# Classroom robot for the BBC micro:bit

**Who it is for**
- Pupils aged about 10 to 14 in our coding club, who build it, program it and take it apart again.
- They learn faster when their code moves something they built, with the wiring in plain view.

**Product**
- A small two-wheeled robot kit that carries the pupil's own micro:bit card, drives, turns on the spot and beeps.
- 500 kits a year.

**Targets**
- Drives at 0.2 m/s.
- Fits a storage tray space of 165 x 115 x 80 mm.
- At most 300 g, ready to run.
- Both card buttons usable while it stands on a table: 10 N on each, singly or together, without tipping.
- Rides forwards and backwards over 2 mm edges, such as table joints.

**Must work with**
- BBC micro:bit v1: 51.6 x 42 x 1.6 mm, edge pads laid out for a connector with 40 contacts a side at 1.27 mm pitch, 3.3 V. Buttons are 22 mm from the contact edge and 20.2 mm either side of the middle.
- The card plugs in by hand with its lights up. Its USB socket, under the edge opposite the contacts, stays reachable.
- 4.8 V nominal from the AA rechargeable cells we already own. Fresh alkaline cells must do no harm.

**Use and care**
- Indoors, on tables and smooth floors.
- One simple hand action cuts all power.
- Cells change without tools. Motor wires and the motor driver change without soldering.

**Making it**
- We are a non-commercial club with a small light workshop. Volunteers and pupils assemble by hand.
- The chassis goes together without nuts and bolts.
- We can look after one piece of product-specific tooling, no more.

The designer's answer:

## What the thumbs and the table edge demand

Positions are x forward from the deck's rear edge, y to the left and z up from the floor, in mm.

The robot will weigh about 260 g, or 2.55 N, while a pupil may press 20 N on the two buttons. The button load therefore sets the front support. The 2 mm edge sets the soles, the tyres and the wheel torque. The 4.8 V supply sets the motor driver, and the tray sets how everything stacks.

## Layout and what loses

The motors lie under a flat deck with their gearboxes at the rear. The cells stand above the axle, the driver board comes next, and the card overhangs the front. The centre of mass falls near x 38. With the axle at x 21.3 and the front support at x 132, the wheels carry (132 − 38)/110.7 = 85% of the weight.

| Choice | Taken | Alternative | Why it loses |
|---|---|---|---|
| Motor | plastic 1:48 gear motor, 29 g | small 5 V geared stepper, about 15 rpm | even an 80 mm wheel gives only 0.06 m/s |
| | | 25 mm metal-geared motor, about 90 g | 260 + 2 x 61 = 382 g |
| Wheel | own, 40 x 10 | stock 65 x 26 | 134 wide on this deck, and 82 high |
| Cells | 2 x 2 block | four side by side | 30 longer: 176 |
| Front support | two skids touching at x 132 | ball castor on the centre line at x 110 | tips at 3.6 N on one button |
| Driver | MOSFET bridge | bipolar bridge, over 2 V lost | about 2.6 V left: 65 rpm, 0.14 m/s |

## Skids that reach past the buttons

The buttons sit at x 116.9. Because the skids touch the floor at x 132, pressing both buttons loads the robot between its supports and cannot tip it.

One button is harder, because it lies at y 20.2. The line from the wheel's inner edge (y 41) to the skid's outer face (y 12) passes at y 16, which leaves the button 4.2 outside. The robot's weight acts 36.6 inside that line, so it tips at 2.55 x 36.6/4.2 = 22 N, against the 10 N asked.

Each skid has an R20 sole between two 30° ramps. A 2 mm edge meets the round sole at 26° in either direction.

The rear tenon of each skid goes on upwards as a post, with two jobs:

- It enters a notch in the driver board's front edge with 0.2 play, and so locates the board.
- It bears under the edge connector. With 20 N on the buttons, the solder tails pull 20 x 13.4/15.65 = 17 N. Without the post, the connector would lever over the board's edge and pull 81 N.

That 17 N still lifts the board, so the two front standoffs must hold about 23 N between them.

## Wheels and drive

A 40 mm wheel covers 126 mm a turn, so 100 rpm gives 0.21 m/s.

Each wheel is a 37.2 mm moulding under a flat rubber tyre, which is 1.4 thick once stretched. At a crawl, a 2 mm edge needs friction of tan 26° = 0.49, or about 0.55 with the skids' drag. Bare PP finds about 0.3 on a smooth table, rubber about 0.8. Fine ribs on the moulding sink into the tyre and keep it from creeping round.

| For each wheel | Value |
|---|---|
| Climbing a 2 mm edge | 1.08 N x 8.7 mm = 0.009 N m |
| Slipping on the flat at friction 1, on rubber | 1.08 N x 1 x 20 mm = 0.022 N m: over the rated torque, but half the stalled one, so a blocked robot still spins its wheels |
| Motor, rated | 0.015 N m |
| Motor, stalled at 4.8 V | 0.62 A, 0.044 N m |
| Free speed at 4.8 V | 140 rpm |

The gearbox shaft carries the overhung wheel. With 10 N on one button, a wheel bears up to 3 N. At the tread's outer edge that stresses the shaft by roughly 3 MPa, which acetal, yielding at about 60, bears easily.

The wheel presses onto the shaft's two flats. Six small ribs in its bore crush to take up tolerance.

## Deck and fastenings

The deck is 120 x 76 x 3 plywood. Each gearbox bears against its underside, flush with the side edge. One cable tie runs through the gearbox's upper mounting hole and round the side of the deck. A second runs through the rear lug and round the rear edge. Under a 20 N press the deck is stressed to about 4 MPa at the skids' rear slots, against 40 or more along birch plywood's face grain, so with that grain lengthwise 3 mm is ample.

Foam tape holds the battery block, and adhesive-footed standoffs hold the board 9 above the deck.

## Power and driver board

Two stalled motors draw 1.24 A. After 0.65 ohm in cells, fuses and leads and 0.4 ohm in the bridge, each motor still gets 3.7 V. The bridge then loses 2 x 0.62² x 0.4 = 0.3 W.

Fresh alkaline cells give up to 6.6 V. The regulator is therefore the type that accepts 13.2 V, since its 6 V relative would be overloaded. The bridge accepts 9.6 V.

The board has copper on its underside only, and four wire links make the crossings. The bridge sits in a socket and the motor wires in screw terminals, so both come off the board without solder. At the motors the wires are soldered. A tall jumper in the battery line is the switch and the stop. A spare 18-pin socket stays empty.

## Pieces

| Piece | Material | Process | What it asks of the shape |
|---|---|---|---|
| Deck | 3 mm birch plywood | laser-cut | flat outline, through holes and slots; face grain lengthwise |
| Skid, 2 | same sheet | laser-cut | one thickness; grain along the tenons |
| Wheel, 2 | PP | injection moulded | even walls, draft, no undercuts |
| Tyre, 2 | EPDM rubber | bought | a rim that stretches the band by 17% |
| Driver board | FR4 | etched and drilled | one copper side |
| Gear motor, 2 | ABS, acetal, steel | bought | standard 5.4/3.7 shaft |
| Holder, clip, connector, terminals, sockets | various | bought | standard pitches |
| Ties, standoffs | nylon | bought | 3.6 tie holes, 3.2 board holes |

At 1,000 wheels a year, a simple two-part mould is the one dedicated tool. The deck and skids need only cutting files.

## Wires

- **Motors:** each twisted pair is tied under the deck, so that a pull does not reach the motor tags. It rises through a 5 mm hole and loops back into the rear terminal.
- **Battery:** both leads arch down from the clip, run under the board and are tied to the deck on the way to their terminal.
- **Cord:** a white cord is knotted through an eye of the edge connector.

## Assembly and service

1. Glue the skids into the deck.
2. Solder a capacitor and leads to each motor, tie the motors on, tie their leads, press on the wheels and stretch the tyres over them.
3. Fit cells and clip, tape down the holder and tie its leads.
4. Solder the board from low parts to tall. Plug in the bridge and jumper, and snap in the standoffs.
5. Lower the board over the posts, press down its feet and connect the wires.
6. Push in the card and tie on the cord.

Cells change in place. The lower front one has only 15 mm before the board, with motor wires in that space, so it swings out at its left end. Changing a motor means cutting ties.

## Check against the brief

| Target | Verdict |
|---|---|
| 165 x 115 x 80 | met: 146 x 102 x 70, lead loop included |
| 300 g | met by estimate: 260 g; weigh the first kit |
| 0.2 m/s, turns on the spot | met: 0.21 m/s at 100 rpm; spent cells still allow 125 rpm. On the spot, the skids' drag at friction 0.5 asks 0.38 x 0.5 x 111/(2 x 41) x 20 = 5 N mm of each wheel, a third of the rated torque |
| 10 N on each button | tipping met: 22 N on one; the standoffs' hold is to be tested |
| 2 mm edges | met by estimate: at a crawl the wheels need friction of about 0.55, and the rubber tyres find about 0.8 on smooth tables, where bare PP would find 0.3 and slip; the climb is to be tested |
| Card fit, lights up, USB | met: the slot is 51.9 x 1.8, with 40 contacts a side at 1.27, and the card overhangs the deck by 17 |
| 4.8 V, alkaline-safe | met on expected ratings; confirm those of bridge and regulator, and the bridge's pin order, before ordering. Fresh alkaline cells give freely running motors 6.6 − 0.32 x 0.65 − 0.16 x 0.4 = 6.3 V. That is 5% over their 6 V for the first minutes, which motors sold for four such cells bear; a stalled one, of 6 ohm, gets 6.6 x 6/(6 + 0.4 + 0.65) = 5.6 V |
| Beeps | met: buzzer on the board |
| One action cuts power | met: pull the jumper; a plugged-in USB lead still feeds the card, but not the motors |
| Changes without tools or solder | met for cells, by hand, and for the bridge, by socket; missed for a broken motor wire, which unscrews from the board but is soldered at the motor. Each motor needs a two-pole socket, held by its case and wired to its tags, so that the leads plug in without straining the tags; its room under the deck is to be worked out |
| No nuts and bolts, one special tool | met: ties, tape, glue and push fits; the wheel mould |
| 500 a year | not shown: two outlines to cut, one mould, one board, but the 144 solder joints of its leaded parts alone make 72,000 a year; the hours are to be worked out against those the volunteers have |
| Taken apart again | met in part: card, cells, bridge and wheels come off by hand, and so does the board once its wires are unscrewed. The skids stay glued, and seven ties and the holder's tape are used up, so the kit must include spares; the grip of refitted wheels, their ribs already crushed, is to be tested |
| Wiring in plain view | met: no cover hides a lead; those under deck and board show from below or the side |

There are no encoders, so the robot drifts unless the pupil's code trims the two wheels. The brief sets no limit on drift; whether trimming suits the lesson is still to be asked of the club.

The model that follows still has soldered motor wires. They must be put right before kits are released, and the wheel mould should wait until the tyre has climbed the edge.

design.py (build123d, millimetres) builds the pieces and their assembly, and ends with product, the parts list, where each made piece names the folder of its shop programs. Its other words: bodies: what moves as one, the first standing still; joins: how the copies of a body hold; joints: a tree, each at 0 in the pose drawn; couples: gears, screws, belts and cables; rolls: how it runs on the floor; cables: drawn only; order: each copy with the way it comes from, and how far; show: about six seconds of the product at work; along: threaded on before the wire is fixed; in_place: wound, tied or threaded where it sits; yearly: how many are made in a year; spec: the ratings, loads, sizes and flows of such a product; drives: what moves each axis. Part 1 of 2:

FILE: design.py
"""A two-wheeled classroom robot for the BBC micro:bit.

x runs forward from the plate's rear edge, y to the robot's left, z up from the floor.
"""
from math import acos, cos, pi, radians, sin, tan

from build123d import *


CUT = Mode.SUBTRACT
SIDES = (-1, 1)  # right, left

# ---------------------------------------------------------------- wheel
WHEEL_D, WHEEL_W, WHEEL_WALL, WHEEL_EDGE_R = 40, 10, 1.5, 2
TYRE_W, TYRE_T = 7.4, 1.4  # a flat band of 8 x 1.5, as stretched over the rim
RIM_D = WHEEL_D - 2 * TYRE_T  # the moulding; WHEEL_D is over the tyre
RECESS_D, RECESS_DEPTH, RECESS_EDGE_R, HUB_D, HUB_L = 21.5, 7, 1.5, 8.6, 5
TREAD_RIBS, TREAD_DEPTH, TREAD_DRAFT = 100, 0.2, 1.5
SPOKES, SPOKE_T, SPOKE_ROOT_R = 6, 1.1, 0.4  # ribs in the wheel's back
HUB_GRIP, GRIP_L, LEAD_IN = 0.04, 4.4, 0.3  # the bore is this much under the shaft, over this length
CRUSH_R, CRUSH_GRIP, CRUSH_PITCH = 0.4, 0.2, 2.4  # ribs in the bore, and how much they close it under the shaft
WHEEL_GAP = 3  # from the plate's edge
DRAFT = 1
FLAT_ANGLE = 40  # of the shafts' flats, from level

# ---------------------------------------------------------------- TT gear motor, 1:48
BOX_REAR, BOX_FRONT, BOX_W, BOX_T, BOX_R = -11.2, 25, 22.5, 18.8, 5
BOX_WALL, BOX_INSIDE = 1.25, 8.1  # the inside reaches this far from the seam
LUG_X, LUG_W, LUG_T = -14.3, 5.4, 2.6
MOUNT_X, MOUNT_Y, MOUNT_D = 20.5, 8.75, 3
SCREW_X, SCREW_Y, SCREW_D, SCREW_L, SCREW_HEAD_D, SCREW_HEAD_H = 22.8, 5.9, 2, 14, 3.6, 1.4
PEG_AT = 8  # locating pegs in the rear corners
CRADLE_END, CRADLE_FLAT = 36, 8.6
HOOK_X, HOOK_L, HOOK_W = 30.5, 2.4, 5.6
STRAP_W, STRAP_T, STRAP_EYE_W, STRAP_EYE_L = 9, 0.8, 11.5, 7.5
SHAFT_D, SHAFT_FLAT, SHAFT_OUT = 5.4, 3.7, 9  # the TT motor's standard double-flat shaft
PIN_D, PLAY = 2, 0.06
MODULE, PRESSURE_ANGLE, ADDENDUM, BACKLASH = 0.5, 20, 0.9, 0.04
MOTOR_TEETH, CROWN_TEETH = 8, 24
MID_PINION, MID_WHEEL = 15, 30  # second and third mesh
LAST_PINION, LAST_WHEEL, SHIFT = 9, 36, 0.3
IDLER_X = MODULE * (MID_PINION + MID_WHEEL) / 2
CROWN_Z, FIRST_Z, SECOND_Z, OUTPUT_Z = (-4, -2.75), (-1.2, 0.4), (2.9, 4.5), (4.8, 7.2)  # faces of the four wheels
END_FLOAT = 0.15

# ---------------------------------------------------------------- size 130 motor
CAN_D, CAN_FLAT, CAN_L, CAN_WALL, NOSE_D, NOSE_L = 20, 15, 19.5, 0.5, 6, 1.6
CAP_L, CAP_BOSS_D, CAP_BOSS_L, BUSH_D = 5, 9.5, 2, 4.5
ROTOR_D, CORE_Z, CORE_L, POLE_W = 13, -9, 9, 2
MAGNET_L, MAGNET_GAP = 13, 9.2
COMMUTATOR_D, BRUSH_Z, BRUSH_T, BRUSH_W, TAG_X, TAG_END = 4, -21.5, 0.2, 2, 5.7, 10.3
PINION_Z = (4.5, 9)

# ---------------------------------------------------------------- chassis
AXLE_X, AXLE_Z = 21.3, WHEEL_D / 2
PLATE_L, PLATE_W, PLATE_T, PLATE_R = 120, 76, 3, 3
PLATE_Z = AXLE_Z + BOX_W / 2
DECK_Z = PLATE_Z + PLATE_T
MOTOR_Y = (PLATE_W - BOX_T) / 2
SPARE_HOLE_D, SPARE_HOLES = 3.2, [(20.5, 34), (31.5, 34), (31.5, 25), (33.5, 20.5)]
TIE_HOLE_D, REAR_TIE_AT, FRONT_TIE_AT = 3.6, (9, 31.5), (AXLE_X + MOUNT_X, 16.5)
LEAD_HOLE_D, LEAD_HOLE_AT = 5, (61, 6)
BATTERY_TIE_AT, BATTERY_TIE_SPAN = (67, 15), 7  # two holes astride the battery leads, under the board
WIRE_D, LEAD_D, TWIST_PITCH = 1.2, 1.4, 9  # motor wires, battery leads

# ---------------------------------------------------------------- cable tie 2.5 x 100
CABLE_TIE_BUNDLE = 2.5  # a motor's twisted pair; the tie bears under the plate, so a pull doesn't reach the tags
CABLE_TIE_W = 2.5  # strap width
CABLE_TIE_T = 1  # strap thickness
CABLE_TIE_HEAD_L = 5  # head length, along the strap
CABLE_TIE_HEAD_W = 4.7  # width over all, across the head or its screw eye
CABLE_TIE_HEAD_H = 3.6  # head height, outward from the bundle
CABLE_TIE_HOLE = 0  # screw hole in the eye, 0 without one
CABLE_TIE_EYE_T = 0  # thickness of the eye, 0 without one

# ---------------------------------------------------------------- battery
CELL_D, CELL_L, CELL_PITCH = 14.3, 50.3, 15.2  # AA, IEC HR6
HOLDER_L, HOLDER_W, HOLDER_END, HOLDER_R = 58, 26.6, 1.8, 5.5
BORE_R, HOLDER_WALL = 7.25, 0.95
HOLDER_H = CELL_PITCH + 2 * (BORE_R + HOLDER_WALL)
WINDOW_L, SPINE_W, LIP_RELIEF, LIP_ROOT_W, LIP_R = 17.5, 7.2, 3.5, 21.2, 2.5
PAD_L, PAD_W, PAD_T = 54, 15, 1  # acrylic foam tape over the holder's whole flat; it bears 4 N/cm2 of its 50 when the robot is lifted by the holder
HOLDER_AT = (13, -1.5, DECK_Z + PAD_T + HOLDER_H / 2)
EYELET_D, EYELET_RIM, EYELET_HEAD, LINK_T = 3.6, 5.8, 0.5, 0.2
FUSE_X, FUSE_W, FUSE_T = (3.4, 10.4), 5, 0.9  # strap PTC in the middle link
SPRING_WIRE, SPRING_FOOT_R, SPRING_TIP_R, SPRING_END_T, SPRING_CUP_D = 0.6, 3.8, 1.8, 0.7, 9
SPRING_L = HOLDER_L - 2 * (HOLDER_END + LINK_T) - EYELET_HEAD - CELL_L
STUD_PITCH, STUD_D, STUD_H, SOCKET_D = 12.7, 5.8, 2.8, 8.4  # PP3 snap terminals
CLIP_W, CLIP_L, CLIP_T, CLIP_GAP, CLIP_SEAM, CLIP_MOUTH = 11.5, 28, 2.8, 3.2, 1.2, 4.4

# ---------------------------------------------------------------- driver board
STANDOFF_H, FOOT_W, FOOT_T, POST_D, STANDOFF_TIP, STANDOFF_HOLE_D = 9, 12.7, 2, 4.6, 8, 3.2
WING_L, WING_W, WING_GAP, WEB_T, BARB, BARB_PLAY = 5.5, 2, 0.5, 0.8, 0.35, 0.15  # the standoff's two locking wings; BARB reaches over the hole's edge
STANDOFFS = [(50.6, -27.3), (56.3, 23.5), (78.3, -19), (80.5, 27.3)]
BOARD_REAR, BOARD_FRONT, BOARD_W, BOARD_T = 43, 93.6, 61, 1.6
BOARD_Z = DECK_Z + STANDOFF_H
PARTS_Z = BOARD_Z + BOARD_T
GRID, DIP_ROWS, LEG_L = 2.54, 7.62, 3  # legs end this far under the board's top
TERMINAL_PITCH, TERMINAL_H, TERMINAL_D, WIRE_Z = 3.5, 8.5, 6.8, 3
STRIP_AT, STRIP_WAYS, POWER_AT, POWER_WAYS = (50.3, 3.9), 12, (74.4, -24.9), 3
BRIDGE_AT, BRIDGE_PINS, SPARE_AT, SPARE_PINS = (61.4, -14.85), 16, (61.4, 7.5), 18
SOCKET_W, SOCKET_H, CHIP_W, CHIP_L, CHIP_H, CHIP_LEG_T = 10, 4.2, 6.4, 19.4, 3.2, 0.3
CONTACT_BITE = 0.1  # a spring contact's leaf, when free, stands this far inside what it grips
BUZZER_AT, BUZZER_D, BUZZER_H, BUZZER_PITCH = (71.2, 24.2), 11.6, 8.5, 7.6
HEADER_AT, JUMPER_BODY_H, JUMPER_H = (79.7, 20.6), 6, 13
REGULATOR_AT = (73.4, -18.2)
LINK_D = 0.6
LINKS = {  # centre, span, direction
    "Long link": ((77.8, 0), 9 * GRID, 90),
    "Far link": ((81, 6.6), 3 * GRID, 90),
    "Near link": ((81, -3.8), 3 * GRID, 90),
    "Red link": ((74.8, -4.45), 3.5 * GRID, 0),
}

# ---------------------------------------------------------------- micro:bit and its 2 x 40 edge connector
EDGE_X, EDGE_L, EDGE_W, EDGE_H = 91.3, 13, 57, 8.6
CONTACTS, CONTACT_PITCH, CONTACT_W, CONTACT_T = 40, 1.27, 0.5, 0.3
TAIL_ROWS = (-6.3, -4.4, -2.5, -0.6)  # behind the housing: two rows for the upper contacts, two for the lower
UPPER_Z, LOWER_Z, SLOT_Z, SLOT_DEPTH = 6.3, 1.5, 3.9, 9.4
GUIDE_L, GUIDE_H, EYE_AT = 8, 3.6, (-5.4, 27, 6.4)
CARD_L, CARD_W, CARD_T, CARD_R, GOLD_T = 42, 51.6, 1.6, 3, 0.05
CARD_AT = (EDGE_X + EDGE_L - SLOT_DEPTH, 0, PARTS_Z + SLOT_Z - CARD_T / 2)
BUTTON_X, BUTTON_Y, BUTTON_W, BUTTON_H = 22, 20.2, 6.2, 3.4
LED_X, LED_PITCH = 21.7, (3.8, 4.1)
RINGS, RING_X = (3.5, 11.5, 20.5, 29.5, 37.5), 7  # the contact at each ring pad's middle
RESET_AT, CARD_SOCKET_Y = (37.5, 9), 18  # under the card
CORD_D, KNOT_AT = 1.6, (79.8, -39.5, 18.5)

# ---------------------------------------------------------------- two skids, cut from the plate's sheet
SKID_X, SKID_Y = 132, 10.5  # where they touch the floor: ahead of the buttons, so that a press of 20 N doesn't tip the robot
SOLE_R, RAMP_ANGLE, TOE_L, TOE_R, HEEL_X = 20, 30, 14, 3, 87  # the sole rides over a 2 mm edge both ways
POST_X, TENON_X = (92.3, 104), (109, 115)  # the post is the rear tenon; it goes on up to locate the board and carry the edge connector
MORTISE_PLAY, NOTCH_PLAY, NOTCH_R, TENON_CHAMFER = 0.1, 0.2, 0.5, 0.5  # plays are on each side


# ================================================================ features
def block(x, y, z, mode=Mode.ADD):
    """A box between pairs of coordinates; a single number is a width about the axis."""
    spans = [sorted(s) if isinstance(s, tuple) else (-s / 2, s / 2) for s in (x, y, z)]
    with Locations(tuple((a + b) / 2 for a, b in spans)):
        Box(*(b - a for a, b in spans), mode=mode)


def rod(d, z0, z1, at=((0, 0),), mode=Mode.ADD):
    """Upright cylinders from z0 to z1."""
    with Locations(*[(x, y, (z0 + z1) / 2) for x, y in at]):
        Cylinder(d / 2, abs(z1 - z0), mode=mode)


def flatted(d, flat, plane):
    """A circle with two flats."""
    with BuildSketch(plane) as section:
        Circle(d / 2)
        Rectangle(2 * d, flat, mode=Mode.INTERSECT)
    return section.sketch


def strip(points, thickness, radius, plane):
    """The side view of a bent strip along its middle line."""
    with BuildSketch(plane) as side:
        with BuildLine():
            FilletPolyline(*points, radius=radius)
            offset(amount=thickness / 2, side=Side.BOTH, kind=Kind.ARC)
        make_face()
    return side.sketch


def row(count, pitch):
    return [(k - (count - 1) / 2) * pitch for k in range(count)]


def polar(r, angle):
    return (r * cos(angle), r * sin(angle))


def gear(teeth, z, shift=0.0, first_tooth=0.0):
    """An involute gear's outline at height z, with a tooth at first_tooth degrees."""
    alpha, pitch_r = radians(PRESSURE_ANGLE), MODULE * teeth / 2
    base_r = pitch_r * cos(alpha)
    tip_r, root_r = pitch_r + MODULE * (ADDENDUM + shift), pitch_r - MODULE * (1.25 - shift)
    start_r = max(base_r, root_r)
    half_tooth = (MODULE * (pi / 2 + 2 * shift * tan(alpha)) - BACKLASH) / (2 * pitch_r)

    def half_angle(r):
        a = acos(min(base_r / r, 1))
        return half_tooth + tan(alpha) - alpha - tan(a) + a

    edges = []
    for k in range(teeth):
        mid = radians(first_tooth) + 2 * pi * k / teeth
        for side in SIDES:
            flank = [polar(r, mid + side * half_angle(r)) for r in (start_r, (start_r + tip_r) / 2, tip_r)]
            edges.append(Edge.make_three_point_arc(*flank))
            if root_r < start_r:
                edges.append(Edge.make_line(polar(root_r, mid + side * half_angle(start_r)), flank[0]))
        edges.append(Edge.make_line(polar(tip_r, mid - half_angle(tip_r)), polar(tip_r, mid + half_angle(tip_r))))
        edges.append(Edge.make_line(polar(root_r, mid + half_angle(start_r)), polar(root_r, mid + 2 * pi / teeth - half_angle(start_r))))
    with BuildSketch(Plane.XY.offset(z)) as outline:
        make_face(edges)
    return outline.sketch


def lean(height):
    """What a wall's draft takes over this height."""
    return height * tan(radians(DRAFT))


# ================================================================ made pieces
def make_plate():
    with BuildPart() as plate:
        with BuildSketch():
            RectangleRounded(PLATE_L, PLATE_W, PLATE_R, align=(Align.MIN, Align.CENTER))
        extrude(amount=PLATE_T)
        for x, y, d in plate_holes():
            with Locations((x, y, PLATE_T)):
                Hole(d / 2)
        for x, y, length, width in plate_mortises():
            with Locations((x, y)):
                block(length, width, (0, PLATE_T), CUT)
    return plate.part


def plate_holes():
    paired = [(*at, SPARE_HOLE_D) for at in SPARE_HOLES] + [(*REAR_TIE_AT, TIE_HOLE_D), (*FRONT_TIE_AT, TIE_HOLE_D), (*LEAD_HOLE_AT, LEAD_HOLE_D)]
    battery_tie = [(BATTERY_TIE_AT[0] + x, BATTERY_TIE_AT[1], TIE_HOLE_D) for x in row(2, BATTERY_TIE_SPAN)]
    return [(x, side * y, d) for side in SIDES for x, y, d in paired] + battery_tie


def plate_mortises():
    """Middle, length and width of the slots for the skids' tenons."""
    return [((x0 + x1) / 2, side * SKID_Y, x1 - x0 + 2 * MORTISE_PLAY, PLATE_T + 2 * MORTISE_PLAY) for side in SIDES for x0, x1 in (POST_X, TENON_X)]


def tread(r, z):
    """The rim's outline at height z: fine round ribs whose crests lie on radius r."""
    step, edges = pi / TREAD_RIBS, []
    for k in range(2 * TREAD_RIBS):
        middle = r - TREAD_DEPTH * (k % 2)
        edges.append(Edge.make_three_point_arc(polar(r - TREAD_DEPTH / 2, (k - 0.5) * step), polar(middle, k * step), polar(r - TREAD_DEPTH / 2, (k + 0.5) * step)))
    with BuildSketch(Plane.XY.offset(z)) as outline:
        make_face(edges)
    return outline.sketch


def wheel_outside():
    """The wheel's outer form, filled: ribbed tread, face, recess and hub. The inner face lies on z = 0."""
    r, floor = RIM_D / 2, WHEEL_W - RECESS_DEPTH
    with BuildPart() as form:
        loft([tread(r, 0), tread(r - (WHEEL_W + 1) * tan(radians(TREAD_DRAFT)), WHEEL_W + 1)], ruled=True)
        with BuildSketch(Plane.XZ) as section:
            Polygon((0, -1), (r + 0.1, -1), (r + 0.1, WHEEL_W), (RECESS_D / 2, WHEEL_W), (RECESS_D / 2 - 2 * lean(RECESS_DEPTH), floor),
                    (HUB_D / 2 + lean(HUB_L), floor), (HUB_D / 2, HUB_L), (0, HUB_L), align=None)
            face = section.vertices().group_by(Axis.Y)[-1].sort_by(Axis.X)
            fillet(face[-1], WHEEL_EDGE_R)
            fillet(face[0], RECESS_EDGE_R)
            fillet([v for v in section.vertices() if 0 < v.X < RECESS_D / 2 and 0 < v.Y <= HUB_L], 0.5)
        revolve(axis=Axis.Z, mode=Mode.INTERSECT)
    return form.part


def wheel_hollow():
    """The rooms in the wheel's back and its bore."""
    rim, cup, depth = RIM_D / 2 - TREAD_DEPTH - WHEEL_WALL, RECESS_D / 2 + WHEEL_WALL, WHEEL_W - WHEEL_WALL
    under_floor = WHEEL_W - RECESS_DEPTH - WHEEL_WALL
    with BuildPart() as rooms:
        with BuildSketch(Plane.XZ) as section:
            Polygon((HUB_D / 2, 0), (rim, 0), (rim - lean(depth), depth), (cup, depth), (cup - 2 * lean(RECESS_DEPTH), under_floor),
                    (HUB_D / 2 + lean(HUB_L), under_floor), align=None)
            fillet([v for v in section.vertices() if v.Y > 0], 0.6)
        revolve(axis=Axis.Z)
        with BuildSketch(Plane.YZ.offset(HUB_D / 4)):
            Trapezoid(SPOKE_T, WHEEL_W, 90 + DRAFT / 2, align=(Align.CENTER, Align.MIN))
        spoke = extrude(amount=WHEEL_D / 2, mode=Mode.PRIVATE)
        with PolarLocations(0, SPOKES):
            add(spoke, mode=CUT)
        fillet([edge for face in rooms.faces().filter_by(GeomType.PLANE) if abs(face.normal_at().Z) < 0.1 for edge in face.edges() if edge.center().Z > 0], SPOKE_ROOT_R)
        d, flat = SHAFT_D - HUB_GRIP, SHAFT_FLAT - HUB_GRIP
        land = flatted(d, flat, Plane.XY.offset(HUB_L - GRIP_L))
        loft([flatted(d + 2 * LEAD_IN, flat + 2 * LEAD_IN, Plane.XY), land])
        extrude(land, amount=GRIP_L)
        nose = HUB_L - GRIP_L
        on_round, on_flat = (SHAFT_D - CRUSH_GRIP) / 2 + CRUSH_R, (SHAFT_FLAT - CRUSH_GRIP) / 2 + CRUSH_R
        with Locations(*[(x, side * on_flat) for x in row(2, CRUSH_PITCH) for side in SIDES], *[(side * on_round, 0) for side in SIDES]):
            rod(2 * CRUSH_R, nose + 1, HUB_L, mode=CUT)
            with Locations((0, 0, nose + 0.5)):
                Cone(CRUSH_R / 2, CRUSH_R, 1, mode=CUT)
    return rooms.part


def make_wheel():
    with BuildPart() as wheel:
        add(wheel_outside())
        add(wheel_hollow(), mode=CUT)
    return wheel.part


def make_tyre():
    """A bought rubber band, stretched over the wheel; the tread's ribs sink into it by half their depth."""
    inside, slope = (RIM_D - TREAD_DEPTH) / 2, TYRE_W * tan(radians(TREAD_DRAFT))
    with BuildPart() as tyre:
        with BuildSketch(Plane.XZ):
            Polygon((inside, 0), (WHEEL_D / 2, 0), (WHEEL_D / 2 - slope, TYRE_W), (inside - slope, TYRE_W), align=None)
        revolve(axis=Axis.Z)
    return tyre.part


def skid_outline():
    """A raked runner from the side; the origin is where its sole touches the floor."""
    slope, heel = tan(radians(RAMP_ANGLE)), HEEL_X - SKID_X
    keel = SOLE_R - SOLE_R / cos(radians(RAMP_ANGLE))  # where the two ramps would meet
    corners = {(0, keel): SOLE_R, (TOE_L, keel + TOE_L * slope): TOE_R, (heel, keel - heel * slope): TOE_R}
    with BuildSketch() as side:
        Polygon((0, keel), (TOE_L, keel + TOE_L * slope), (PLATE_L - SKID_X, PLATE_Z), (heel, PLATE_Z), (heel, keel - heel * slope), align=None)
        for corner, radius in corners.items():
            fillet(side.vertices().sort_by_distance(corner)[0], radius)
        for (x0, x1), top in ((TENON_X, DECK_Z), (POST_X, PARTS_Z)):
            with Locations((x0 - SKID_X, PLATE_Z)):
                Rectangle(x1 - x0, top - PLATE_Z, align=Align.MIN)
            chamfer(side.vertices().group_by(Axis.Y)[-1], TENON_CHAMFER)
    return side.sketch


def make_skid():
    with BuildPart() as skid:
        extrude(skid_outline(), amount=PLATE_T, dir=(0, 0, 1))
    return skid.part


# ================================================================ gear motor (bought)
# Its own frame: origin on the axle in the seam, x toward the motor, z toward the wheel.
MOUNTS = [(MOUNT_X, side * MOUNT_Y) for side in SIDES]
SCREWS = [(SCREW_X, side * SCREW_Y) for side in SIDES]
PEGS = [(-PEG_AT, side * PEG_AT) for side in SIDES]
IDLER = [(IDLER_X, 0)]
PIN_END = BOX_INSIDE + 0.7


def gearbox_half():
    """What both halves share; the seam lies on z = 0."""
    with BuildPart() as half:
        block((BOX_REAR, BOX_FRONT), BOX_W, (0, BOX_T / 2))
        fillet(half.edges().filter_by(Axis.Z).group_by(Axis.X)[0], BOX_R)
        fillet(half.edges().group_by(Axis.Z)[-1], 0.5)
        chamfer(half.edges().group_by(Axis.Z)[0], 0.15)
        with BuildSketch() as room:
            with Locations(((BOX_REAR + BOX_FRONT) / 2, 0)):
                Rectangle(BOX_FRONT - BOX_REAR - 2 * BOX_WALL, BOX_W - 2 * BOX_WALL)
            fillet(room.vertices().group_by(Axis.X)[0], BOX_R - BOX_WALL)
            with Locations(*MOUNTS, *SCREWS):
                Circle(2.3, mode=CUT)
            with Locations(*PEGS):
                Circle(1.5, mode=CUT)
        extrude(amount=BOX_INSIDE, mode=CUT)
        block((LUG_X - LUG_W / 2, BOX_REAR + BOX_WALL / 2), LUG_W, (0, LUG_T / 2))
        with BuildSketch(Plane.YZ.offset(BOX_FRONT - BOX_WALL / 2)):  # cradle
            Circle(BOX_W / 2 - 0.2)
            Rectangle(BOX_W, CRADLE_FLAT, align=(Align.CENTER, Align.MIN), mode=Mode.INTERSECT)
        extrude(amount=CRADLE_END - BOX_FRONT + BOX_WALL / 2)
        extrude(flatted(CAN_D, CAN_FLAT, Plane.YZ.offset(BOX_FRONT)), amount=CAN_L, mode=CUT)
        with Locations(Plane.YZ.offset(BOX_FRONT)):
            rod(NOSE_D, -NOSE_L, 0, mode=CUT)
        block((HOOK_X - HOOK_L / 2, HOOK_X + HOOK_L / 2), HOOK_W, (CRADLE_FLAT, CRADLE_FLAT + STRAP_T + 1))
        chamfer(half.edges().group_by(Axis.Z)[-1].sort_by(Axis.X)[-1], 0.9)
        block((HOOK_X - HOOK_L / 2 - 1.2, HOOK_X - HOOK_L / 2), HOOK_W, (0, BOX_T), CUT)
        rod(MOUNT_D, 0, BOX_T, MOUNTS + [(LUG_X, 0)], CUT)
        rod(SHAFT_D + 2 * PLAY, 0, BOX_T, mode=CUT)
    return half.part


def make_outer_half():
    with BuildPart() as half:
        add(gearbox_half())
        rod(4, BOX_T / 2, BOX_T / 2 + 1.2, IDLER)  # locating boss
        rod(3.6, OUTPUT_Z[1] + 2 * END_FLOAT, BOX_INSIDE, IDLER)
        rod(PIN_D, 0, PIN_END, IDLER, CUT)
        rod(1.6, -2, 0, PEGS)
        rod(SCREW_D + 0.2, 0, BOX_T, SCREWS, CUT)
        rod(SCREW_HEAD_D + 0.2, BOX_T / 2 - SCREW_HEAD_H, BOX_T, SCREWS, CUT)
    return half.part


def make_inner_half():
    with BuildPart() as half:
        add(gearbox_half())
        rod(5, END_FLOAT - CROWN_Z[0], BOX_INSIDE, IDLER)  # the crown gear's thrust boss
        rod(PIN_D, 0, PIN_END, IDLER, CUT)
        rod(1.6, 0, 2.5, PEGS, CUT)
        rod(SCREW_D, 0, BOX_INSIDE, SCREWS, CUT)
    return half.part


def make_gearbox_screw():
    with BuildPart() as screw:
        rod(SCREW_HEAD_D, 0, SCREW_HEAD_H)
        fillet(screw.edges().sort_by(Axis.Z)[-1], 0.7)
        with PolarLocations(0, 2, angular_range=180):
            block(2.2, 0.5, (0.4, SCREW_HEAD_H), CUT)
        rod(SCREW_D, -SCREW_L, 0)
    return screw.part


def make_strap():
    start, end, z = HOOK_X - STRAP_EYE_L / 2 + 0.5, BOX_FRONT + CAN_L + CAP_L, CRADLE_FLAT
    with BuildPart() as strap:
        with BuildSketch(Plane.XZ) as side:
            with Locations((start, 0)):
                Rectangle(end + STRAP_T - start, 2 * (z + STRAP_T), align=(Align.MIN, Align.CENTER))
            fillet(side.vertices().group_by(Axis.X)[-1], 2 + STRAP_T)
        extrude(amount=STRAP_W / 2, both=True)
        with BuildSketch(Plane.XY):
            with Locations((start, 0)):
                RectangleRounded(STRAP_EYE_L, STRAP_EYE_W, 1.2, align=(Align.MIN, Align.CENTER))
        extrude(amount=z + STRAP_T, both=True)
        with BuildSketch(Plane.XZ) as inside:
            Rectangle(end, 2 * z, align=(Align.MIN, Align.CENTER))
            fillet(inside.vertices().group_by(Axis.X)[-1], 2)
        extrude(amount=STRAP_EYE_W, both=True, mode=CUT)
        with Locations(Plane.YZ.offset(end)):  # ring round the end cap's boss
            rod(CAP_BOSS_D + 3.5, 0, STRAP_T)
            rod(CAP_BOSS_D + 0.2, 0, STRAP_T, mode=CUT)
        block((HOOK_X - HOOK_L / 2, HOOK_X + HOOK_L / 2 + 0.8), HOOK_W + 0.6, 2 * BOX_T, CUT)
    return strap.part


def make_gear_pin():
    with BuildPart() as pin:
        rod(PIN_D, -PIN_END, PIN_END)
        chamfer(pin.edges().filter_by(GeomType.CIRCLE), 0.2)
    return pin.part


def shaft_end(way):
    """The journal and the flatted end on the wheel's side (1) or the inner side (-1)."""
    shoulder, tip = BOX_T / 2 + WHEEL_GAP, BOX_T / 2 + SHAFT_OUT
    with BuildPart() as end:
        rod(SHAFT_D, way * OUTPUT_Z[1], way * tip)
        with PolarLocations(0, 2):
            block(SHAFT_D, (SHAFT_FLAT / 2, SHAFT_D), (way * shoulder, way * tip), CUT)
        chamfer(end.edges().group_by(Axis.Z)[-1 if way > 0 else 0], 0.3)
        rod(7, way * OUTPUT_Z[1], way * (BOX_INSIDE - END_FLOAT))  # thrust collar
    return end.part


def make_output_gear():
    with BuildPart() as output:
        extrude(gear(LAST_WHEEL, OUTPUT_Z[0], -SHIFT), amount=OUTPUT_Z[1] - OUTPUT_Z[0])
        add(shaft_end(1), rotation=(0, 0, FLAT_ANGLE))
        rod(PIN_D, 0, PIN_END, mode=CUT)
    return output.part


def make_shaft_stub():
    with BuildPart() as stub:
        add(shaft_end(-1), rotation=(0, 0, FLAT_ANGLE))
        rod(4.4, -OUTPUT_Z[1], FIRST_Z[0] - END_FLOAT)
        rod(PIN_D, -PIN_END, 0, mode=CUT)
    return stub.part


def make_second_gear():
    with BuildPart() as second:
        extrude(gear(MID_WHEEL, SECOND_Z[0], first_tooth=180 + 180 / MID_WHEEL), amount=SECOND_Z[1] - SECOND_Z[0])
        extrude(gear(LAST_PINION, SECOND_Z[1], SHIFT, 180 + 180 / LAST_PINION), amount=OUTPUT_Z[1] + END_FLOAT - SECOND_Z[1])
        rod(PIN_D + PLAY, 0, BOX_T, mode=CUT)
    return second.part


def make_first_gear():
    with BuildPart() as first:
        extrude(gear(MID_WHEEL, FIRST_Z[0]), amount=FIRST_Z[1] - FIRST_Z[0])
        extrude(gear(MID_PINION, FIRST_Z[1]), amount=OUTPUT_Z[0] - END_FLOAT - FIRST_Z[1])
        rod(PIN_D + PLAY, -BOX_T, BOX_T, mode=CUT)
    return first.part


def make_crown_gear():
    pitch_r = MODULE * CROWN_TEETH / 2
    with BuildPart() as crown:
        rod(2 * pitch_r + 1.6, *CROWN_Z)
        with BuildSketch(Plane.YZ.offset(pitch_r - 0.3)):
            Polygon((-0.56, CROWN_Z[1]), (0.56, CROWN_Z[1]), (0.12, CROWN_Z[1] + 1.05), (-0.12, CROWN_Z[1] + 1.05), align=None)
        tooth = extrude(amount=1, mode=Mode.PRIVATE)
        with PolarLocations(0, CROWN_TEETH, 180 / CROWN_TEETH):
            add(tooth)
        extrude(gear(MID_PINION, CROWN_Z[1], first_tooth=180 + 180 / MID_PINION), amount=FIRST_Z[1] + 0.2 - CROWN_Z[1])
        rod(4, FIRST_Z[1], SECOND_Z[0] - END_FLOAT)
        rod(PIN_D + PLAY, -BOX_T, BOX_T, mode=CUT)
    return crown.part


# The motor's own frame: the can's front face on z = 0, the shaft toward +z, the tags toward -y.
CAP_END = -CAN_L - CAP_L
BUSH_L = NOSE_L


def make_can():
    with BuildPart() as can:
        extrude(flatted(CAN_D, CAN_FLAT, Plane.XY), amount=-CAN_L)
        fillet(can.edges().group_by(Axis.Z)[-1], 0.8)
        extrude(flatted(CAN_D - 2 * CAN_WALL, CAN_FLAT - 2 * CAN_WALL, Plane.XY.offset(-CAN_WALL)), amount=-CAN_L, mode=CUT)
        rod(NOSE_D, 0, NOSE_L)
        rod(BUSH_D, -CAN_WALL, NOSE_L, mode=CUT)
        block(MAGNET_GAP, (CAN_WALL - CAN_FLAT / 2, CAN_WALL + 0.3 - CAN_FLAT / 2), (CORE_Z - 2, CORE_Z + 2))  # lanced stop between the magnets
        block(2 * CAN_D, 3, (-CAN_L, 2 - CAN_L), CUT)  # notches that clock the end cap
        with Locations(Plane.XZ):
            rod(2, 0, CAN_FLAT, [(0, -2.5)], CUT)  # vent
    return can.part


def make_magnet():
    with BuildPart() as magnet:
        with BuildSketch(Plane.XY.offset(CORE_Z)):
            Circle(CAN_D / 2 - CAN_WALL)
            Circle(ROTOR_D / 2 + 0.3, mode=CUT)
            with Locations((MAGNET_GAP / 2, 0)):
                Rectangle(CAN_D, CAN_FLAT - 2 * CAN_WALL, align=(Align.MIN, Align.CENTER), mode=Mode.INTERSECT)
        extrude(amount=MAGNET_L / 2, both=True)
    return magnet.part


def make_magnet_spring():
    wire = 0.7
    x, y = (MAGNET_GAP - wire) / 2, CAN_FLAT / 2 - CAN_WALL - wire / 2
    top, bottom = CORE_Z + MAGNET_L / 2, CORE_Z - MAGNET_L / 2
    with BuildPart() as spring:
        with BuildLine():
            FilletPolyline((-x, y, bottom), (-x, y, top), (x, y, top), (x, y, bottom), radius=2)
        with BuildSketch(Plane.XY.offset(bottom)):
            with Locations((-x, y)):
                Circle(wire / 2)
        sweep()
    return spring.part


def make_end_cap():
    with BuildPart() as cap:
        extrude(flatted(CAN_D, CAN_FLAT, Plane.XY.offset(-CAN_L)), amount=-CAP_L)
        fillet(cap.edges().group_by(Axis.Z)[0], 1.5)
        extrude(flatted(CAN_D - 2 * CAN_WALL, CAN_FLAT - 2 * CAN_WALL, Plane.XY.offset(-CAN_L)), amount=2)
        block(CAN_D - 0.3, 3, (-CAN_L, 2 - CAN_L))
        extrude(flatted(CAN_D - 3.5, CAN_FLAT - 3.5, Plane.XY.offset(CAP_END + 1.2)), amount=CAN_L, mode=CUT)
        rod(CAP_BOSS_D, CAP_END - CAP_BOSS_L, CAP_END)
        rod(BUSH_D, CAP_END + 1.2 - BUSH_L, 0, mode=CUT)
        rod(PIN_D + 0.4, CAP_END - CAP_BOSS_L, 0, mode=CUT)
        for side in SIDES:
            block((side * (CAN_D / 2 - 0.8), side * CAN_D), 2, (CAP_END, -CAN_L), CUT)  # way for the tool that stakes the can
            block((side * TAG_X - BRUSH_T / 2, side * TAG_X + BRUSH_T / 2), (-CAN_FLAT, 0), (BRUSH_Z - BRUSH_W / 2, BRUSH_Z + BRUSH_W / 2), CUT)
    return cap.part


def make_bush():
    with BuildPart() as bush:
        rod(BUSH_D, 0, BUSH_L)
        rod(PIN_D + PLAY, 0, BUSH_L, mode=CUT)
    return bush.part


def make_brush():
    x = (COMMUTATOR_D + BRUSH_T) / 2
    with BuildPart() as brush:
        extrude(strip([(x, 2), (x, -1.5), (TAG_X, -4), (TAG_X, -TAG_END)], BRUSH_T, 0.6, Plane.XY), amount=BRUSH_W / 2, both=True)
        with Locations(Plane.YZ):
            rod(0.9, 0, CAN_D, [(1 - TAG_END, 0)], CUT)  # solder eye
    return brush.part


def make_rotor_shaft():
    with BuildPart() as shaft:
        rod(PIN_D, CAP_END - CAP_BOSS_L - 0.5, PINION_Z[1])
        chamfer(shaft.edges().filter_by(GeomType.CIRCLE), 0.2)
    return shaft.part


def make_rotor_core():
    with BuildPart() as core:
        with BuildSketch(Plane.XY.offset(CORE_Z)):
            Circle(ROTOR_D / 2)
            Circle(ROTOR_D / 2 - 1.1, mode=CUT)
            with PolarLocations(ROTOR_D / 2, 3, 60):
                Rectangle(4, 2, mode=CUT)
            with PolarLocations(ROTOR_D / 4 - 0.3, 3):
                Rectangle(ROTOR_D / 2 - 0.6, POLE_W)
            Circle(2.2)
        extrude(amount=CORE_L / 2, both=True)
        rod(3.4, CORE_Z, -END_FLOAT)  # thrust sleeve
        rod(PIN_D, -CAN_L, 0, mode=CUT)
    return core.part


def make_coils():
    with BuildPart() as coils:
        with BuildSketch(Plane.YZ.offset(2.3)):
            with Locations((0, CORE_Z)):
                RectangleRounded(POLE_W + 3.2, CORE_L + 3.6, 2.2)
                Rectangle(POLE_W, CORE_L, mode=CUT)
        coil = extrude(amount=2.3, mode=Mode.PRIVATE)
        with PolarLocations(0, 3):
            add(coil)
    return coils.part


def make_commutator():
    with BuildPart() as commutator:
        rod(COMMUTATOR_D, CAP_END + 1.2 + END_FLOAT, CORE_Z - CORE_L / 2)
        with PolarLocations(COMMUTATOR_D / 2, 3, 60):
            block(0.6, 0.25, (CAP_END, CORE_Z), CUT)
        rod(7, CORE_Z - CORE_L / 2 - 2.8, CORE_Z - CORE_L / 2 - 1.8)  # riser, where the coils end
        rod(PIN_D, CAP_END, 0, mode=CUT)
    return commutator.part


def make_motor_pinion():
    with BuildPart() as pinion:
        extrude(gear(MOTOR_TEETH, PINION_Z[0], 0.2, -90), amount=PINION_Z[1] - PINION_Z[0])
        rod(PIN_D, 0, PINION_Z[1], mode=CUT)
    return pinion.part


def make_motor_capacitor():
    """100 nF disc on two legs, soldered between the tags."""
    with BuildPart() as capacitor:
        with Locations(Plane.XZ):
            rod(4.5, -0.9, 0.9)
        fillet(capacitor.edges().filter_by(GeomType.CIRCLE), 0.7)
        with Locations(Plane.YZ):
            rod(LINK_D, -TAG_X - 0.6, TAG_X + 0.6)
    return capacitor.part


# ================================================================ ties and standoffs (bought)
def make_front_tie():
    """Through the gearbox's upper mounting hole and round the plate's side edge. Origin: the edge's top; y runs inward."""
    inner, low = PLATE_W / 2 - FRONT_TIE_AT[1] - 0.8, AXLE_Z + MOUNT_Y + 0.8 - DECK_Z
    with BuildPart() as tie:
        with BuildSketch(Plane.YZ) as loop:
            with Locations((inner / 2, low / 2)):
                Rectangle(inner + 2 * CABLE_TIE_T, 2 * CABLE_TIE_T - low)
            fillet(loop.vertices().sort_by_distance((inner, 0))[1:], 1.2 * CABLE_TIE_T)
            with Locations((inner / 2, low / 2)):
                Rectangle(inner, -low, mode=CUT)
        extrude(amount=CABLE_TIE_W / 2, both=True)
        with Locations((0, inner)):
            block(CABLE_TIE_HEAD_W, CABLE_TIE_HEAD_L, (0, CABLE_TIE_HEAD_H))
        fillet(tie.edges().group_by(Axis.Z)[-1], 0.5)
        block(CABLE_TIE_W, (inner, inner + CABLE_TIE_T), (CABLE_TIE_HEAD_H, CABLE_TIE_HEAD_H + 0.8))  # the tail, cut short
    return tie.part


def make_left_rear_tie():
    """Through the gearbox's lug and round the plate's rear edge. Origin: the edge's top, in line with the hole."""
    hole, lug_x, lug_z = REAR_TIE_AT[0] - 1.25, AXLE_X + LUG_X, AXLE_Z + 0.8 - DECK_Z
    outer, inner, under = MOTOR_Y + LUG_T / 2 - REAR_TIE_AT[1], MOTOR_Y - LUG_T / 2 - REAR_TIE_AT[1], -PLATE_T - 0.5
    with BuildPart() as tie:
        with BuildSketch(Plane.XZ) as top:
            with Locations((-CABLE_TIE_T, under)):
                Rectangle(hole + 2 * CABLE_TIE_T, CABLE_TIE_T - under, align=Align.MIN)
            fillet(top.vertices().group_by(Axis.Y)[-1], CABLE_TIE_T)
            with Locations((0, under)):
                Rectangle(hole, -under, align=Align.MIN, mode=CUT)
        extrude(amount=CABLE_TIE_W / 2, both=True)
        block((lug_x - CABLE_TIE_W / 2, lug_x + CABLE_TIE_W / 2), (inner - CABLE_TIE_HEAD_H - 0.8, outer + CABLE_TIE_T), (lug_z - CABLE_TIE_T, lug_z))
        block((lug_x - CABLE_TIE_W / 2, lug_x + CABLE_TIE_W / 2), (outer, outer + CABLE_TIE_T), (lug_z, lug_z + 2))
        block((lug_x - CABLE_TIE_HEAD_W / 2, lug_x + CABLE_TIE_HEAD_W / 2), (inner - CABLE_TIE_HEAD_H, inner), (lug_z + 2 - CABLE_TIE_HEAD_L, lug_z + 2))
        for upper, lower in (((hole + CABLE_TIE_T / 2, 0, under), (lug_x, outer + CABLE_TIE_T / 2, lug_z + 2)), ((-CABLE_TIE_T / 2, 0, under), (lug_x, inner - 1.5, lug_z + 2))):
            for k in range(4):  # each leg twists a quarter turn
                with BuildSketch(Plane(Vector(upper) + (Vector(lower) - Vector(upper)) * k / 3)):
                    Rectangle(CABLE_TIE_T, CABLE_TIE_W, rotation=30 * k)
            loft()
    return tie.part


def make_right_rear_tie():
    with BuildPart() as tie:
        add(mirror(make_left_rear_tie(), about=Plane.XZ, mode=Mode.PRIVATE))
    return tie.part


def make_cable_tie_tie():
    r = CABLE_TIE_BUNDLE / 2
    with BuildPart() as tie:
        with Locations((-r - CABLE_TIE_T / 2, 0, -r - CABLE_TIE_HEAD_H / 2)):
            Box(CABLE_TIE_HEAD_L, CABLE_TIE_HEAD_W, CABLE_TIE_HEAD_H)
            fillet(tie.edges().filter_by(Axis.Z), CABLE_TIE_HEAD_L / 5)
            fillet(tie.faces().sort_by(Axis.Z)[0].edges(), CABLE_TIE_T / 3)
            Box(CABLE_TIE_T * 2, CABLE_TIE_W + 0.6, CABLE_TIE_HEAD_H, mode=Mode.SUBTRACT)  # the slot for the tail
            Box(CABLE_TIE_T, CABLE_TIE_W, CABLE_TIE_HEAD_H)  # the tail, cut flush
        with BuildSketch(Plane.XZ):  # the strap leaves the head sideways and comes back down into it
            Circle(r + CABLE_TIE_T)
            with Locations((-(r + CABLE_TIE_T) / 2, -(r + CABLE_TIE_T) / 2)):
                Rectangle(r + CABLE_TIE_T, r + CABLE_TIE_T)
            Circle(r, mode=Mode.SUBTRACT)
            with Locations((-r / 2, -r / 2)):
                Rectangle(r, r, mode=Mode.SUBTRACT)
        extrude(amount=CABLE_TIE_W / 2, both=True)
        if CABLE_TIE_HOLE:  # the screw eye below the head, its back flush with the head's side, so that the tail runs along the wall
            with BuildSketch(Plane((-r - CABLE_TIE_T / 2 - CABLE_TIE_HEAD_L / 2, 0, -r - CABLE_TIE_HEAD_H - CABLE_TIE_HOLE), (0, 1, 0), (1, 0, 0))):
                Circle(CABLE_TIE_HOLE)
                with Locations((0, CABLE_TIE_HOLE / 2 + 0.5)):
                    Rectangle(1.4 * CABLE_TIE_HOLE, CABLE_TIE_HOLE + 1)
                Circle(CABLE_TIE_HOLE / 2, mode=Mode.SUBTRACT)
            extrude(amount=CABLE_TIE_EYE_T)
    return tie.part


def make_battery_tie():
    """Down through two holes and round the web between them: it pins both battery leads to the deck. Origin: on the deck, between the holes."""
    inner = BATTERY_TIE_SPAN - CABLE_TIE_W
    with BuildPart() as tie:
        with BuildSketch(Plane.XZ), Locations((0, (LEAD_D - PLATE_T) / 2)):
            RectangleRounded(inner + 2 * CABLE_TIE_T, PLATE_T + LEAD_D + 2 * CABLE_TIE_T, CABLE_TIE_T)
            Rectangle(inner, PLATE_T + LEAD_D, mode=CUT)
        extrude(amount=CABLE_TIE_W / 2, both=True)
        with Locations(((inner + CABLE_TIE_T) / 2, 0)):
            block(CABLE_TIE_HEAD_L, CABLE_TIE_HEAD_W, (-PLATE_T - CABLE_TIE_HEAD_H, -PLATE_T))
        fillet(tie.edges().group_by(Axis.Z)[0], 0.5)
    return tie.part


def make_standoff():
    """Two wings hang from the nose, free at their lower ends; they close on the web to pass the board's hole, and are pinched to free it."""
    catch, stem = STANDOFF_H + BOARD_T + BARB_PLAY, STANDOFF_HOLE_D / 2 - 0.05
    root, tip, nose = catch + WING_L, catch + STANDOFF_TIP, stem - 0.1
    with BuildPart() as standoff:
        with BuildSketch():
            RectangleRounded(FOOT_W, FOOT_W, 1)
        extrude(amount=FOOT_T)
        chamfer(standoff.edges().group_by(Axis.Z)[-1], 0.4)
        with BuildSketch(Plane.XZ) as post:
            Polygon((0, FOOT_T), (POST_D / 2 + 1, FOOT_T), (POST_D / 2, FOOT_T + 1.2), (POST_D / 2, STANDOFF_H), (stem, STANDOFF_H), (stem, catch),
                    (nose, root), (nose - 0.05, tip), (0, tip), align=None)
            fillet(post.vertices().group_by(Axis.Y)[-1].sort_by(Axis.X)[-1], 1.2)
        revolve(axis=Axis.Z)
        with PolarLocations(0, 2):
            block((WEB_T / 2, POST_D), POST_D, (catch - BARB_PLAY - 0.5, root), CUT)
        with BuildPart(mode=Mode.PRIVATE) as wing:
            with Locations((0, 0, catch + WING_L / 2)):
                Cone(STANDOFF_HOLE_D / 2 + BARB, nose, WING_L)
            block((WEB_T / 2 + WING_GAP, POST_D), WING_W, (catch, root), Mode.INTERSECT)
        with PolarLocations(0, 2):
            add(wing.part)
    return standoff.part


# ================================================================ battery (bought)
# The holder's own frame: origin at its middle, the cells along y.
INSIDE_Y = HOLDER_L / 2 - HOLDER_END
HALF_PITCH = CELL_PITCH / 2
CELLS = [(1, 1, -1), (-1, 1, 1), (-1, -1, -1), (1, -1, 1)]  # in series: column, row, and the end that the plus pole faces


def end_wall(x, z, end):
    """A place on the inside of an end wall, with z into the holder."""
    return Plane((x, end * INSIDE_Y, z), x_dir=(1, 0, 0), z_dir=(0, -end, 0)).location


EYELETS = [end_wall(col * HALF_PITCH, row * HALF_PITCH, end) for col, row, end in CELLS[:3]]
CELL_LINKS = [at * Rot(0, 0, turn) for at, turn in zip(EYELETS, (180, -90, 0))]  # from each eyelet toward the next cell
STUDS = [end_wall(HALF_PITCH, row * STUD_PITCH / 2, 1) for row in SIDES]


def make_holder():
    with BuildPart() as holder:
        with BuildSketch(Plane.XZ):
            RectangleRounded(HOLDER_H, HOLDER_H, BORE_R + HOLDER_WALL)
            Rectangle(HOLDER_W, HOLDER_H, mode=Mode.INTERSECT)
            with GridLocations(CELL_PITCH, 1, 2, 1):
                SlotCenterToCenter(CELL_PITCH, 2 * BORE_R, rotation=90, mode=CUT)
            Rectangle(CELL_PITCH, CELL_PITCH - 2 * BORE_R)  # shelf between the rows
        extrude(amount=INSIDE_Y, both=True)
        lip = INSIDE_Y - LIP_RELIEF - WINDOW_L / 2
        for way in SIDES:
            with BuildSketch(Plane.XY.offset(way * HALF_PITCH)):  # finger windows, and the reliefs that free the lips
                Rectangle(2 * HOLDER_W, 2 * INSIDE_Y)
                Rectangle(SPINE_W, HOLDER_L, mode=CUT)
                with GridLocations(1, WINDOW_L + lip, 1, 2):
                    RectangleRounded(HOLDER_W + 0.2, lip, LIP_R, mode=CUT)
                with GridLocations(1, HOLDER_L, 1, 2):
                    Rectangle(LIP_ROOT_W, HOLDER_L - WINDOW_L, mode=CUT)
            extrude(amount=way * HOLDER_H, mode=CUT)
        with BuildPart(mode=Mode.PRIVATE) as wall:
            with BuildSketch(Plane.XZ.offset(INSIDE_Y)):
                RectangleRounded(HOLDER_W, HOLDER_H, HOLDER_R)
            extrude(amount=HOLDER_END)
            fillet(wall.edges().group_by(Axis.Y)[0], 1.4)
        with PolarLocations(0, 2):
            add(wall.part)
        block(0.3, 2 * INSIDE_Y, (HOLDER_H / 2, HOLDER_H / 2 + 0.1))  # the mould's seam
        block((0.15, 3.5), (INSIDE_Y - 5.5, INSIDE_Y), (HOLDER_H / 2 - 0.15, HOLDER_H / 2), CUT)  # gate recess
        with Locations(*CELL_LINKS):
            block((0, CELL_PITCH), FUSE_W, (0, FUSE_T), CUT)  # ways for the links through web and shelf
        with Locations(*EYELETS, *STUDS):
            rod(EYELET_D, -HOLDER_END, 0, mode=CUT)
    return holder.part


def make_eyelet():
    with BuildPart() as eyelet:
        with BuildSketch(Plane.XZ) as section:
            Polygon((0, LINK_T + EYELET_HEAD), (2.5, LINK_T + EYELET_HEAD), (2.5, LINK_T), (EYELET_D / 2, LINK_T), (EYELET_D / 2, -HOLDER_END), (EYELET_RIM / 2, -HOLDER_END),
                    (EYELET_RIM / 2, -HOLDER_END - 0.7), (EYELET_D / 2 - 0.2, -HOLDER_END - 0.7), (EYELET_D / 2 - 0.2, LINK_T), (0, LINK_T), align=None)
            fillet(section.vertices().group_by(Axis.Y)[0], 0.6)  # the rolled rim
        revolve(axis=Axis.Z)
        with PolarLocations(EYELET_RIM / 2, 6, 15):
            block(1.4, 0.25, (-HOLDER_END - 1, -HOLDER_END), CUT)  # the setting punch scores the rim
    return eyelet.part


def spring_cup():
    """A shallow cup whose rim is rolled over a spring's foot."""
    r, seat, lip = SPRING_CUP_D / 2, SPRING_FOOT_R + SPRING_END_T / 2, LINK_T + SPRING_END_T
    with BuildPart() as cup:
        with BuildSketch(Plane.XZ):
            Polygon((0, 0), (r, 0), (r, lip + LINK_T), (seat - 0.15, lip + LINK_T), (seat - 0.15, lip), (seat, lip), (seat, LINK_T), (0, LINK_T), align=None)
        revolve(axis=Axis.Z)
    return cup.part


def make_cell_link():
    """Joins an eyelet at the origin to the next cell's spring."""
    with BuildPart() as link:
        with BuildSketch():
            with Locations((HALF_PITCH, 0)):
                Rectangle(CELL_PITCH, 3)
            Circle(3)
            Circle(EYELET_D / 2, mode=CUT)
        extrude(amount=LINK_T)
        with Locations((CELL_PITCH, 0)):
            add(spring_cup())
    return link.part


def make_holder_fuse():
    """The middle link, whose two nickel tabs meet only through a PTC wafer."""
    with BuildPart() as fuse:
        add(make_cell_link())
        block(FUSE_X, FUSE_W, (0, FUSE_T))
    return fuse.part


def make_cell_spring():
    """Conical, with a closed turn at each end; 8 long when free."""
    length, turns = SPRING_L + CONTACT_BITE, 3
    steps = [k / (8 * turns) for k in range(8 * turns + 1)]
    with BuildPart() as spring:
        with BuildLine() as path:
            Spline(*[(*polar(SPRING_FOOT_R + (SPRING_TIP_R - SPRING_FOOT_R) * t, 2 * pi * turns * t), SPRING_END_T / 2 + (length - SPRING_END_T) * t) for t in steps])
        with BuildSketch(Plane(path.line @ 0, z_dir=path.line % 0)):
            Circle(SPRING_WIRE / 2)
        sweep()
        for r, z in ((SPRING_FOOT_R, 0), (SPRING_TIP_R, length - SPRING_END_T)):
            with BuildSketch(Plane.XY.offset(z)):
                Circle(r + SPRING_END_T / 2)
                Circle(r - SPRING_END_T / 2, mode=CUT)
            extrude(amount=SPRING_END_T)
    return spring.part


def make_plus_stud():
    with BuildPart() as stud:
        rod(6, 0, LINK_T + EYELET_HEAD)
        rod(EYELET_D, -HOLDER_END, 0)
        rod(STUD_D, -HOLDER_END - STUD_H, -HOLDER_END)
        fillet(stud.edges().sort_by(Axis.Z)[0], 0.6)
    return stud.part


def make_minus_stud():
    with BuildPart() as stud:
        with Locations((0, HALF_PITCH - STUD_PITCH / 2)):
            add(spring_cup())
        rod(EYELET_D, -HOLDER_END, 0)
        rod(SOCKET_D, -HOLDER_END - STUD_H, -HOLDER_END)
        rod(STUD_D, -HOLDER_END - STUD_H, -HOLDER_END - 0.4, mode=CUT)
    return stud.part


def make_clip():
    """The snap clip's cover; its inner face lies on z = 0."""
    with BuildPart() as clip:
        with BuildSketch():
            RectangleRounded(CLIP_W, CLIP_L, 1)
        extrude(amount=CLIP_T)
        fillet(clip.edges().group_by(Axis.Z)[-1], 0.8)
        block(CLIP_W, CLIP_L + 2 * CLIP_SEAM, (1, CLIP_T - 1))  # the welded seam at each end
        block(CLIP_MOUTH, (-CLIP_L, 1 - CLIP_L / 2), (0, CLIP_T), CUT)
        block(CLIP_MOUTH, (-CLIP_L / 2, -STUD_PITCH / 2), (0.6, CLIP_T - 0.6), CUT)  # way out for the leads
    return clip.part


def make_clip_snaps():
    with BuildPart() as snaps:
        rod(SOCKET_D, 0.4 - CLIP_GAP, 0, [(0, STUD_PITCH / 2)])
        rod(STUD_D, -CLIP_GAP, STUD_H - CLIP_GAP, [(0, STUD_PITCH / 2)], CUT)
        rod(STUD_D, 0.4 - CLIP_GAP, 0, [(0, -STUD_PITCH / 2)])
    return snaps.part


def make_cell():
    with BuildPart() as cell:
        rod(CELL_D, 0, CELL_L - 1.2)
        fillet(cell.edges().filter_by(GeomType.CIRCLE), 0.5)
        rod(5.1, CELL_L - 1.2, CELL_L)
    return cell.part

def make_holder_pad():
    with BuildPart() as pad:
        block(PAD_W, PAD_L, (0, PAD_T))
    return pad.part


# ================================================================ driver board (made) and its parts (bought)
def dip_pins(pins):
    """Pin 1 first; the notch is toward -y."""
    ys = row(pins // 2, GRID)
    return [(DIP_ROWS / 2, y) for y in ys] + [(-DIP_ROWS / 2, y) for y in reversed(ys)]


def tail_pins():
    """The upper contacts 1 to 40 from the card's left, then the lower ones."""
    ys = row(CONTACTS, -CONTACT_PITCH)
    return [(TAIL_ROWS[level + k % 2], y) for level in (0, 2) for k, y in enumerate(ys)]


def board_parts():
    """Each leaded part: its place and direction, its pins in its own frame, and their drill."""
    pair = lambda span: [(x, 0) for x in row(2, span)]
    return {
        "Motor terminal": (STRIP_AT, -90, [(x, 0) for x in row(STRIP_WAYS, -TERMINAL_PITCH)], 1.1),
        "Power terminal": (POWER_AT, 0, [(x, 0) for x in row(POWER_WAYS, TERMINAL_PITCH)], 1.1),
        "Bridge socket": (BRIDGE_AT, 0, dip_pins(BRIDGE_PINS), 0.8),
        "Spare socket": (SPARE_AT, 0, dip_pins(SPARE_PINS), 0.8),
        "Buzzer": (BUZZER_AT, 180, pair(BUZZER_PITCH), 0.8),
        "Header": (HEADER_AT, 0, pair(GRID), 1.0),
        "Regulator": (REGULATOR_AT, 90, [(x, 0) for x in row(3, GRID)], 0.8),
        "Edge connector": ((EDGE_X, 0), 0, tail_pins(), 0.8),
        **{name: (at, angle, pair(span), 0.8) for name, (at, span, angle) in LINKS.items()},
    }


def on_board(name):
    at, angle, _, _ = board_parts()[name]
    return Location((*at, PARTS_Z), (0, 0, angle))


def pin_places(name):
    """Where a part's pins stand in the robot's x and y."""
    return [tuple((on_board(name) * Pos(*pin)).position)[:2] for pin in board_parts()[name][2]]


def board_outline():
    with BuildSketch() as outline:
        with Locations((BOARD_REAR, 0)):
            Rectangle(BOARD_FRONT - BOARD_REAR, BOARD_W, align=(Align.MIN, Align.CENTER))
        with Locations(*[(POST_X[0] - NOTCH_PLAY, side * SKID_Y) for side in SIDES]):  # notches that the skids' posts enter
            RectangleRounded(EDGE_L, PLATE_T + 2 * NOTCH_PLAY, NOTCH_R, align=(Align.MIN, Align.CENTER), mode=CUT)
        chamfer(outline.vertices().group_by(Axis.X)[-1].sort_by(Axis.Y)[1:-1], LEAD_IN)
    return outline.sketch


def make_board():
    with BuildPart() as board:
        with BuildSketch():
            add(board_outline())
            with Locations(*STANDOFFS):
                Circle(STANDOFF_HOLE_D / 2, mode=CUT)
            for name, (*_, drill) in board_parts().items():
                with Locations(*pin_places(name)):
                    Circle(drill / 2, mode=CUT)
        extrude(amount=BOARD_T)
    return board.part


def make_terminal(ways):
    """Screw terminal at 3.5 pitch; the wires enter from -y."""
    half, end = TERMINAL_D / 2, ways * TERMINAL_PITCH / 2 + 0.2
    with BuildPart() as housing:
        with BuildSketch(Plane.YZ):
            Polygon((-half, 0), (-half, 5.5), (0.7 - half, TERMINAL_H), (half - 0.4, TERMINAL_H), (half, 5.5), (half, 0), align=None)
        extrude(amount=end, both=True)
        for y in row(2, half):  # keys and grooves by which blocks are ganged
            block((-end - 0.5, -end), (y - 0.5, y + 0.5), (0, 4.5))
            block((end - 0.3, end), (y - 0.5, y + 0.5), (0, 4.5), CUT)
        with GridLocations(TERMINAL_PITCH, 1, ways, 1):
            block(2.7, (-half, 1.8), (1, 5.2), CUT)
            rod(2.9, 5, TERMINAL_H, mode=CUT)
            rod(0.9, 0, 1, mode=CUT)
    return housing.part


def make_terminal_clamps(ways):
    """Each way's cage with its solder pin and its M2 screw."""
    with BuildPart() as clamps:
        with GridLocations(TERMINAL_PITCH, 1, ways, 1):
            block(2.7, 3.6, (1, 5.2))
            block(2, 3.6, (WIRE_Z - 1.3, WIRE_Z + 1.3), CUT)
            rod(0.9, -LEG_L, 1)
            rod(2, WIRE_Z + 0.7, 5.6)
            rod(2.6, 5.6, 7)
            block(0.5, 3, (6.4, 7), CUT)
    return clamps.part


def make_socket(pins):
    length = pins / 2 * GRID
    with BuildPart() as socket:
        block(SOCKET_W, length, (0, SOCKET_H))
        block(4.6, length, (SOCKET_H - 1.4, SOCKET_H), CUT)
        block(3.6, length - 5, (0, SOCKET_H), CUT)
        rod(3.2, 0, SOCKET_H, [(0, -length / 2)], CUT)  # marks pin 1
        with Locations(*dip_pins(pins)):
            block(1.5, 1.5, (1, SOCKET_H), CUT)
            rod(0.6, 0, 1, mode=CUT)
    return socket.part


def make_socket_contacts(pins):
    with BuildPart() as contacts:
        with Locations(*dip_pins(pins)):
            block(1.2, 1.5, (1, SOCKET_H - 0.2))
            block(CHIP_LEG_T - 2 * CONTACT_BITE, 1.5, (1.5, SOCKET_H), CUT)
            rod(0.6, -LEG_L, 1)
    return contacts.part


def make_bridge_chip():
    with BuildPart() as chip:
        with BuildSketch(Plane.XY.offset(SOCKET_H + 0.3 + CHIP_H / 2)):
            Rectangle(CHIP_W, CHIP_L)
        extrude(amount=CHIP_H / 2, both=True, taper=7)
        rod(2, SOCKET_H + CHIP_H - 0.4, SOCKET_H + 2 * CHIP_H, [(0, -CHIP_L / 2)], CUT)
    return chip.part


def make_bridge_legs():
    x, z = DIP_ROWS / 2, SOCKET_H + 0.3 + CHIP_H / 2
    with BuildPart() as legs:
        with GridLocations(1, GRID, 1, BRIDGE_PINS // 2):
            for side in SIDES:
                leg = (side * (x - CHIP_LEG_T / 2), side * (x + CHIP_LEG_T / 2))
                block((side * CHIP_W / 2, leg[1]), 1.4, (z - CHIP_LEG_T / 2, z + CHIP_LEG_T / 2))
                block(leg, 1.4, (SOCKET_H, z))
                block(leg, 0.5, (1.7, SOCKET_H))
    return legs.part
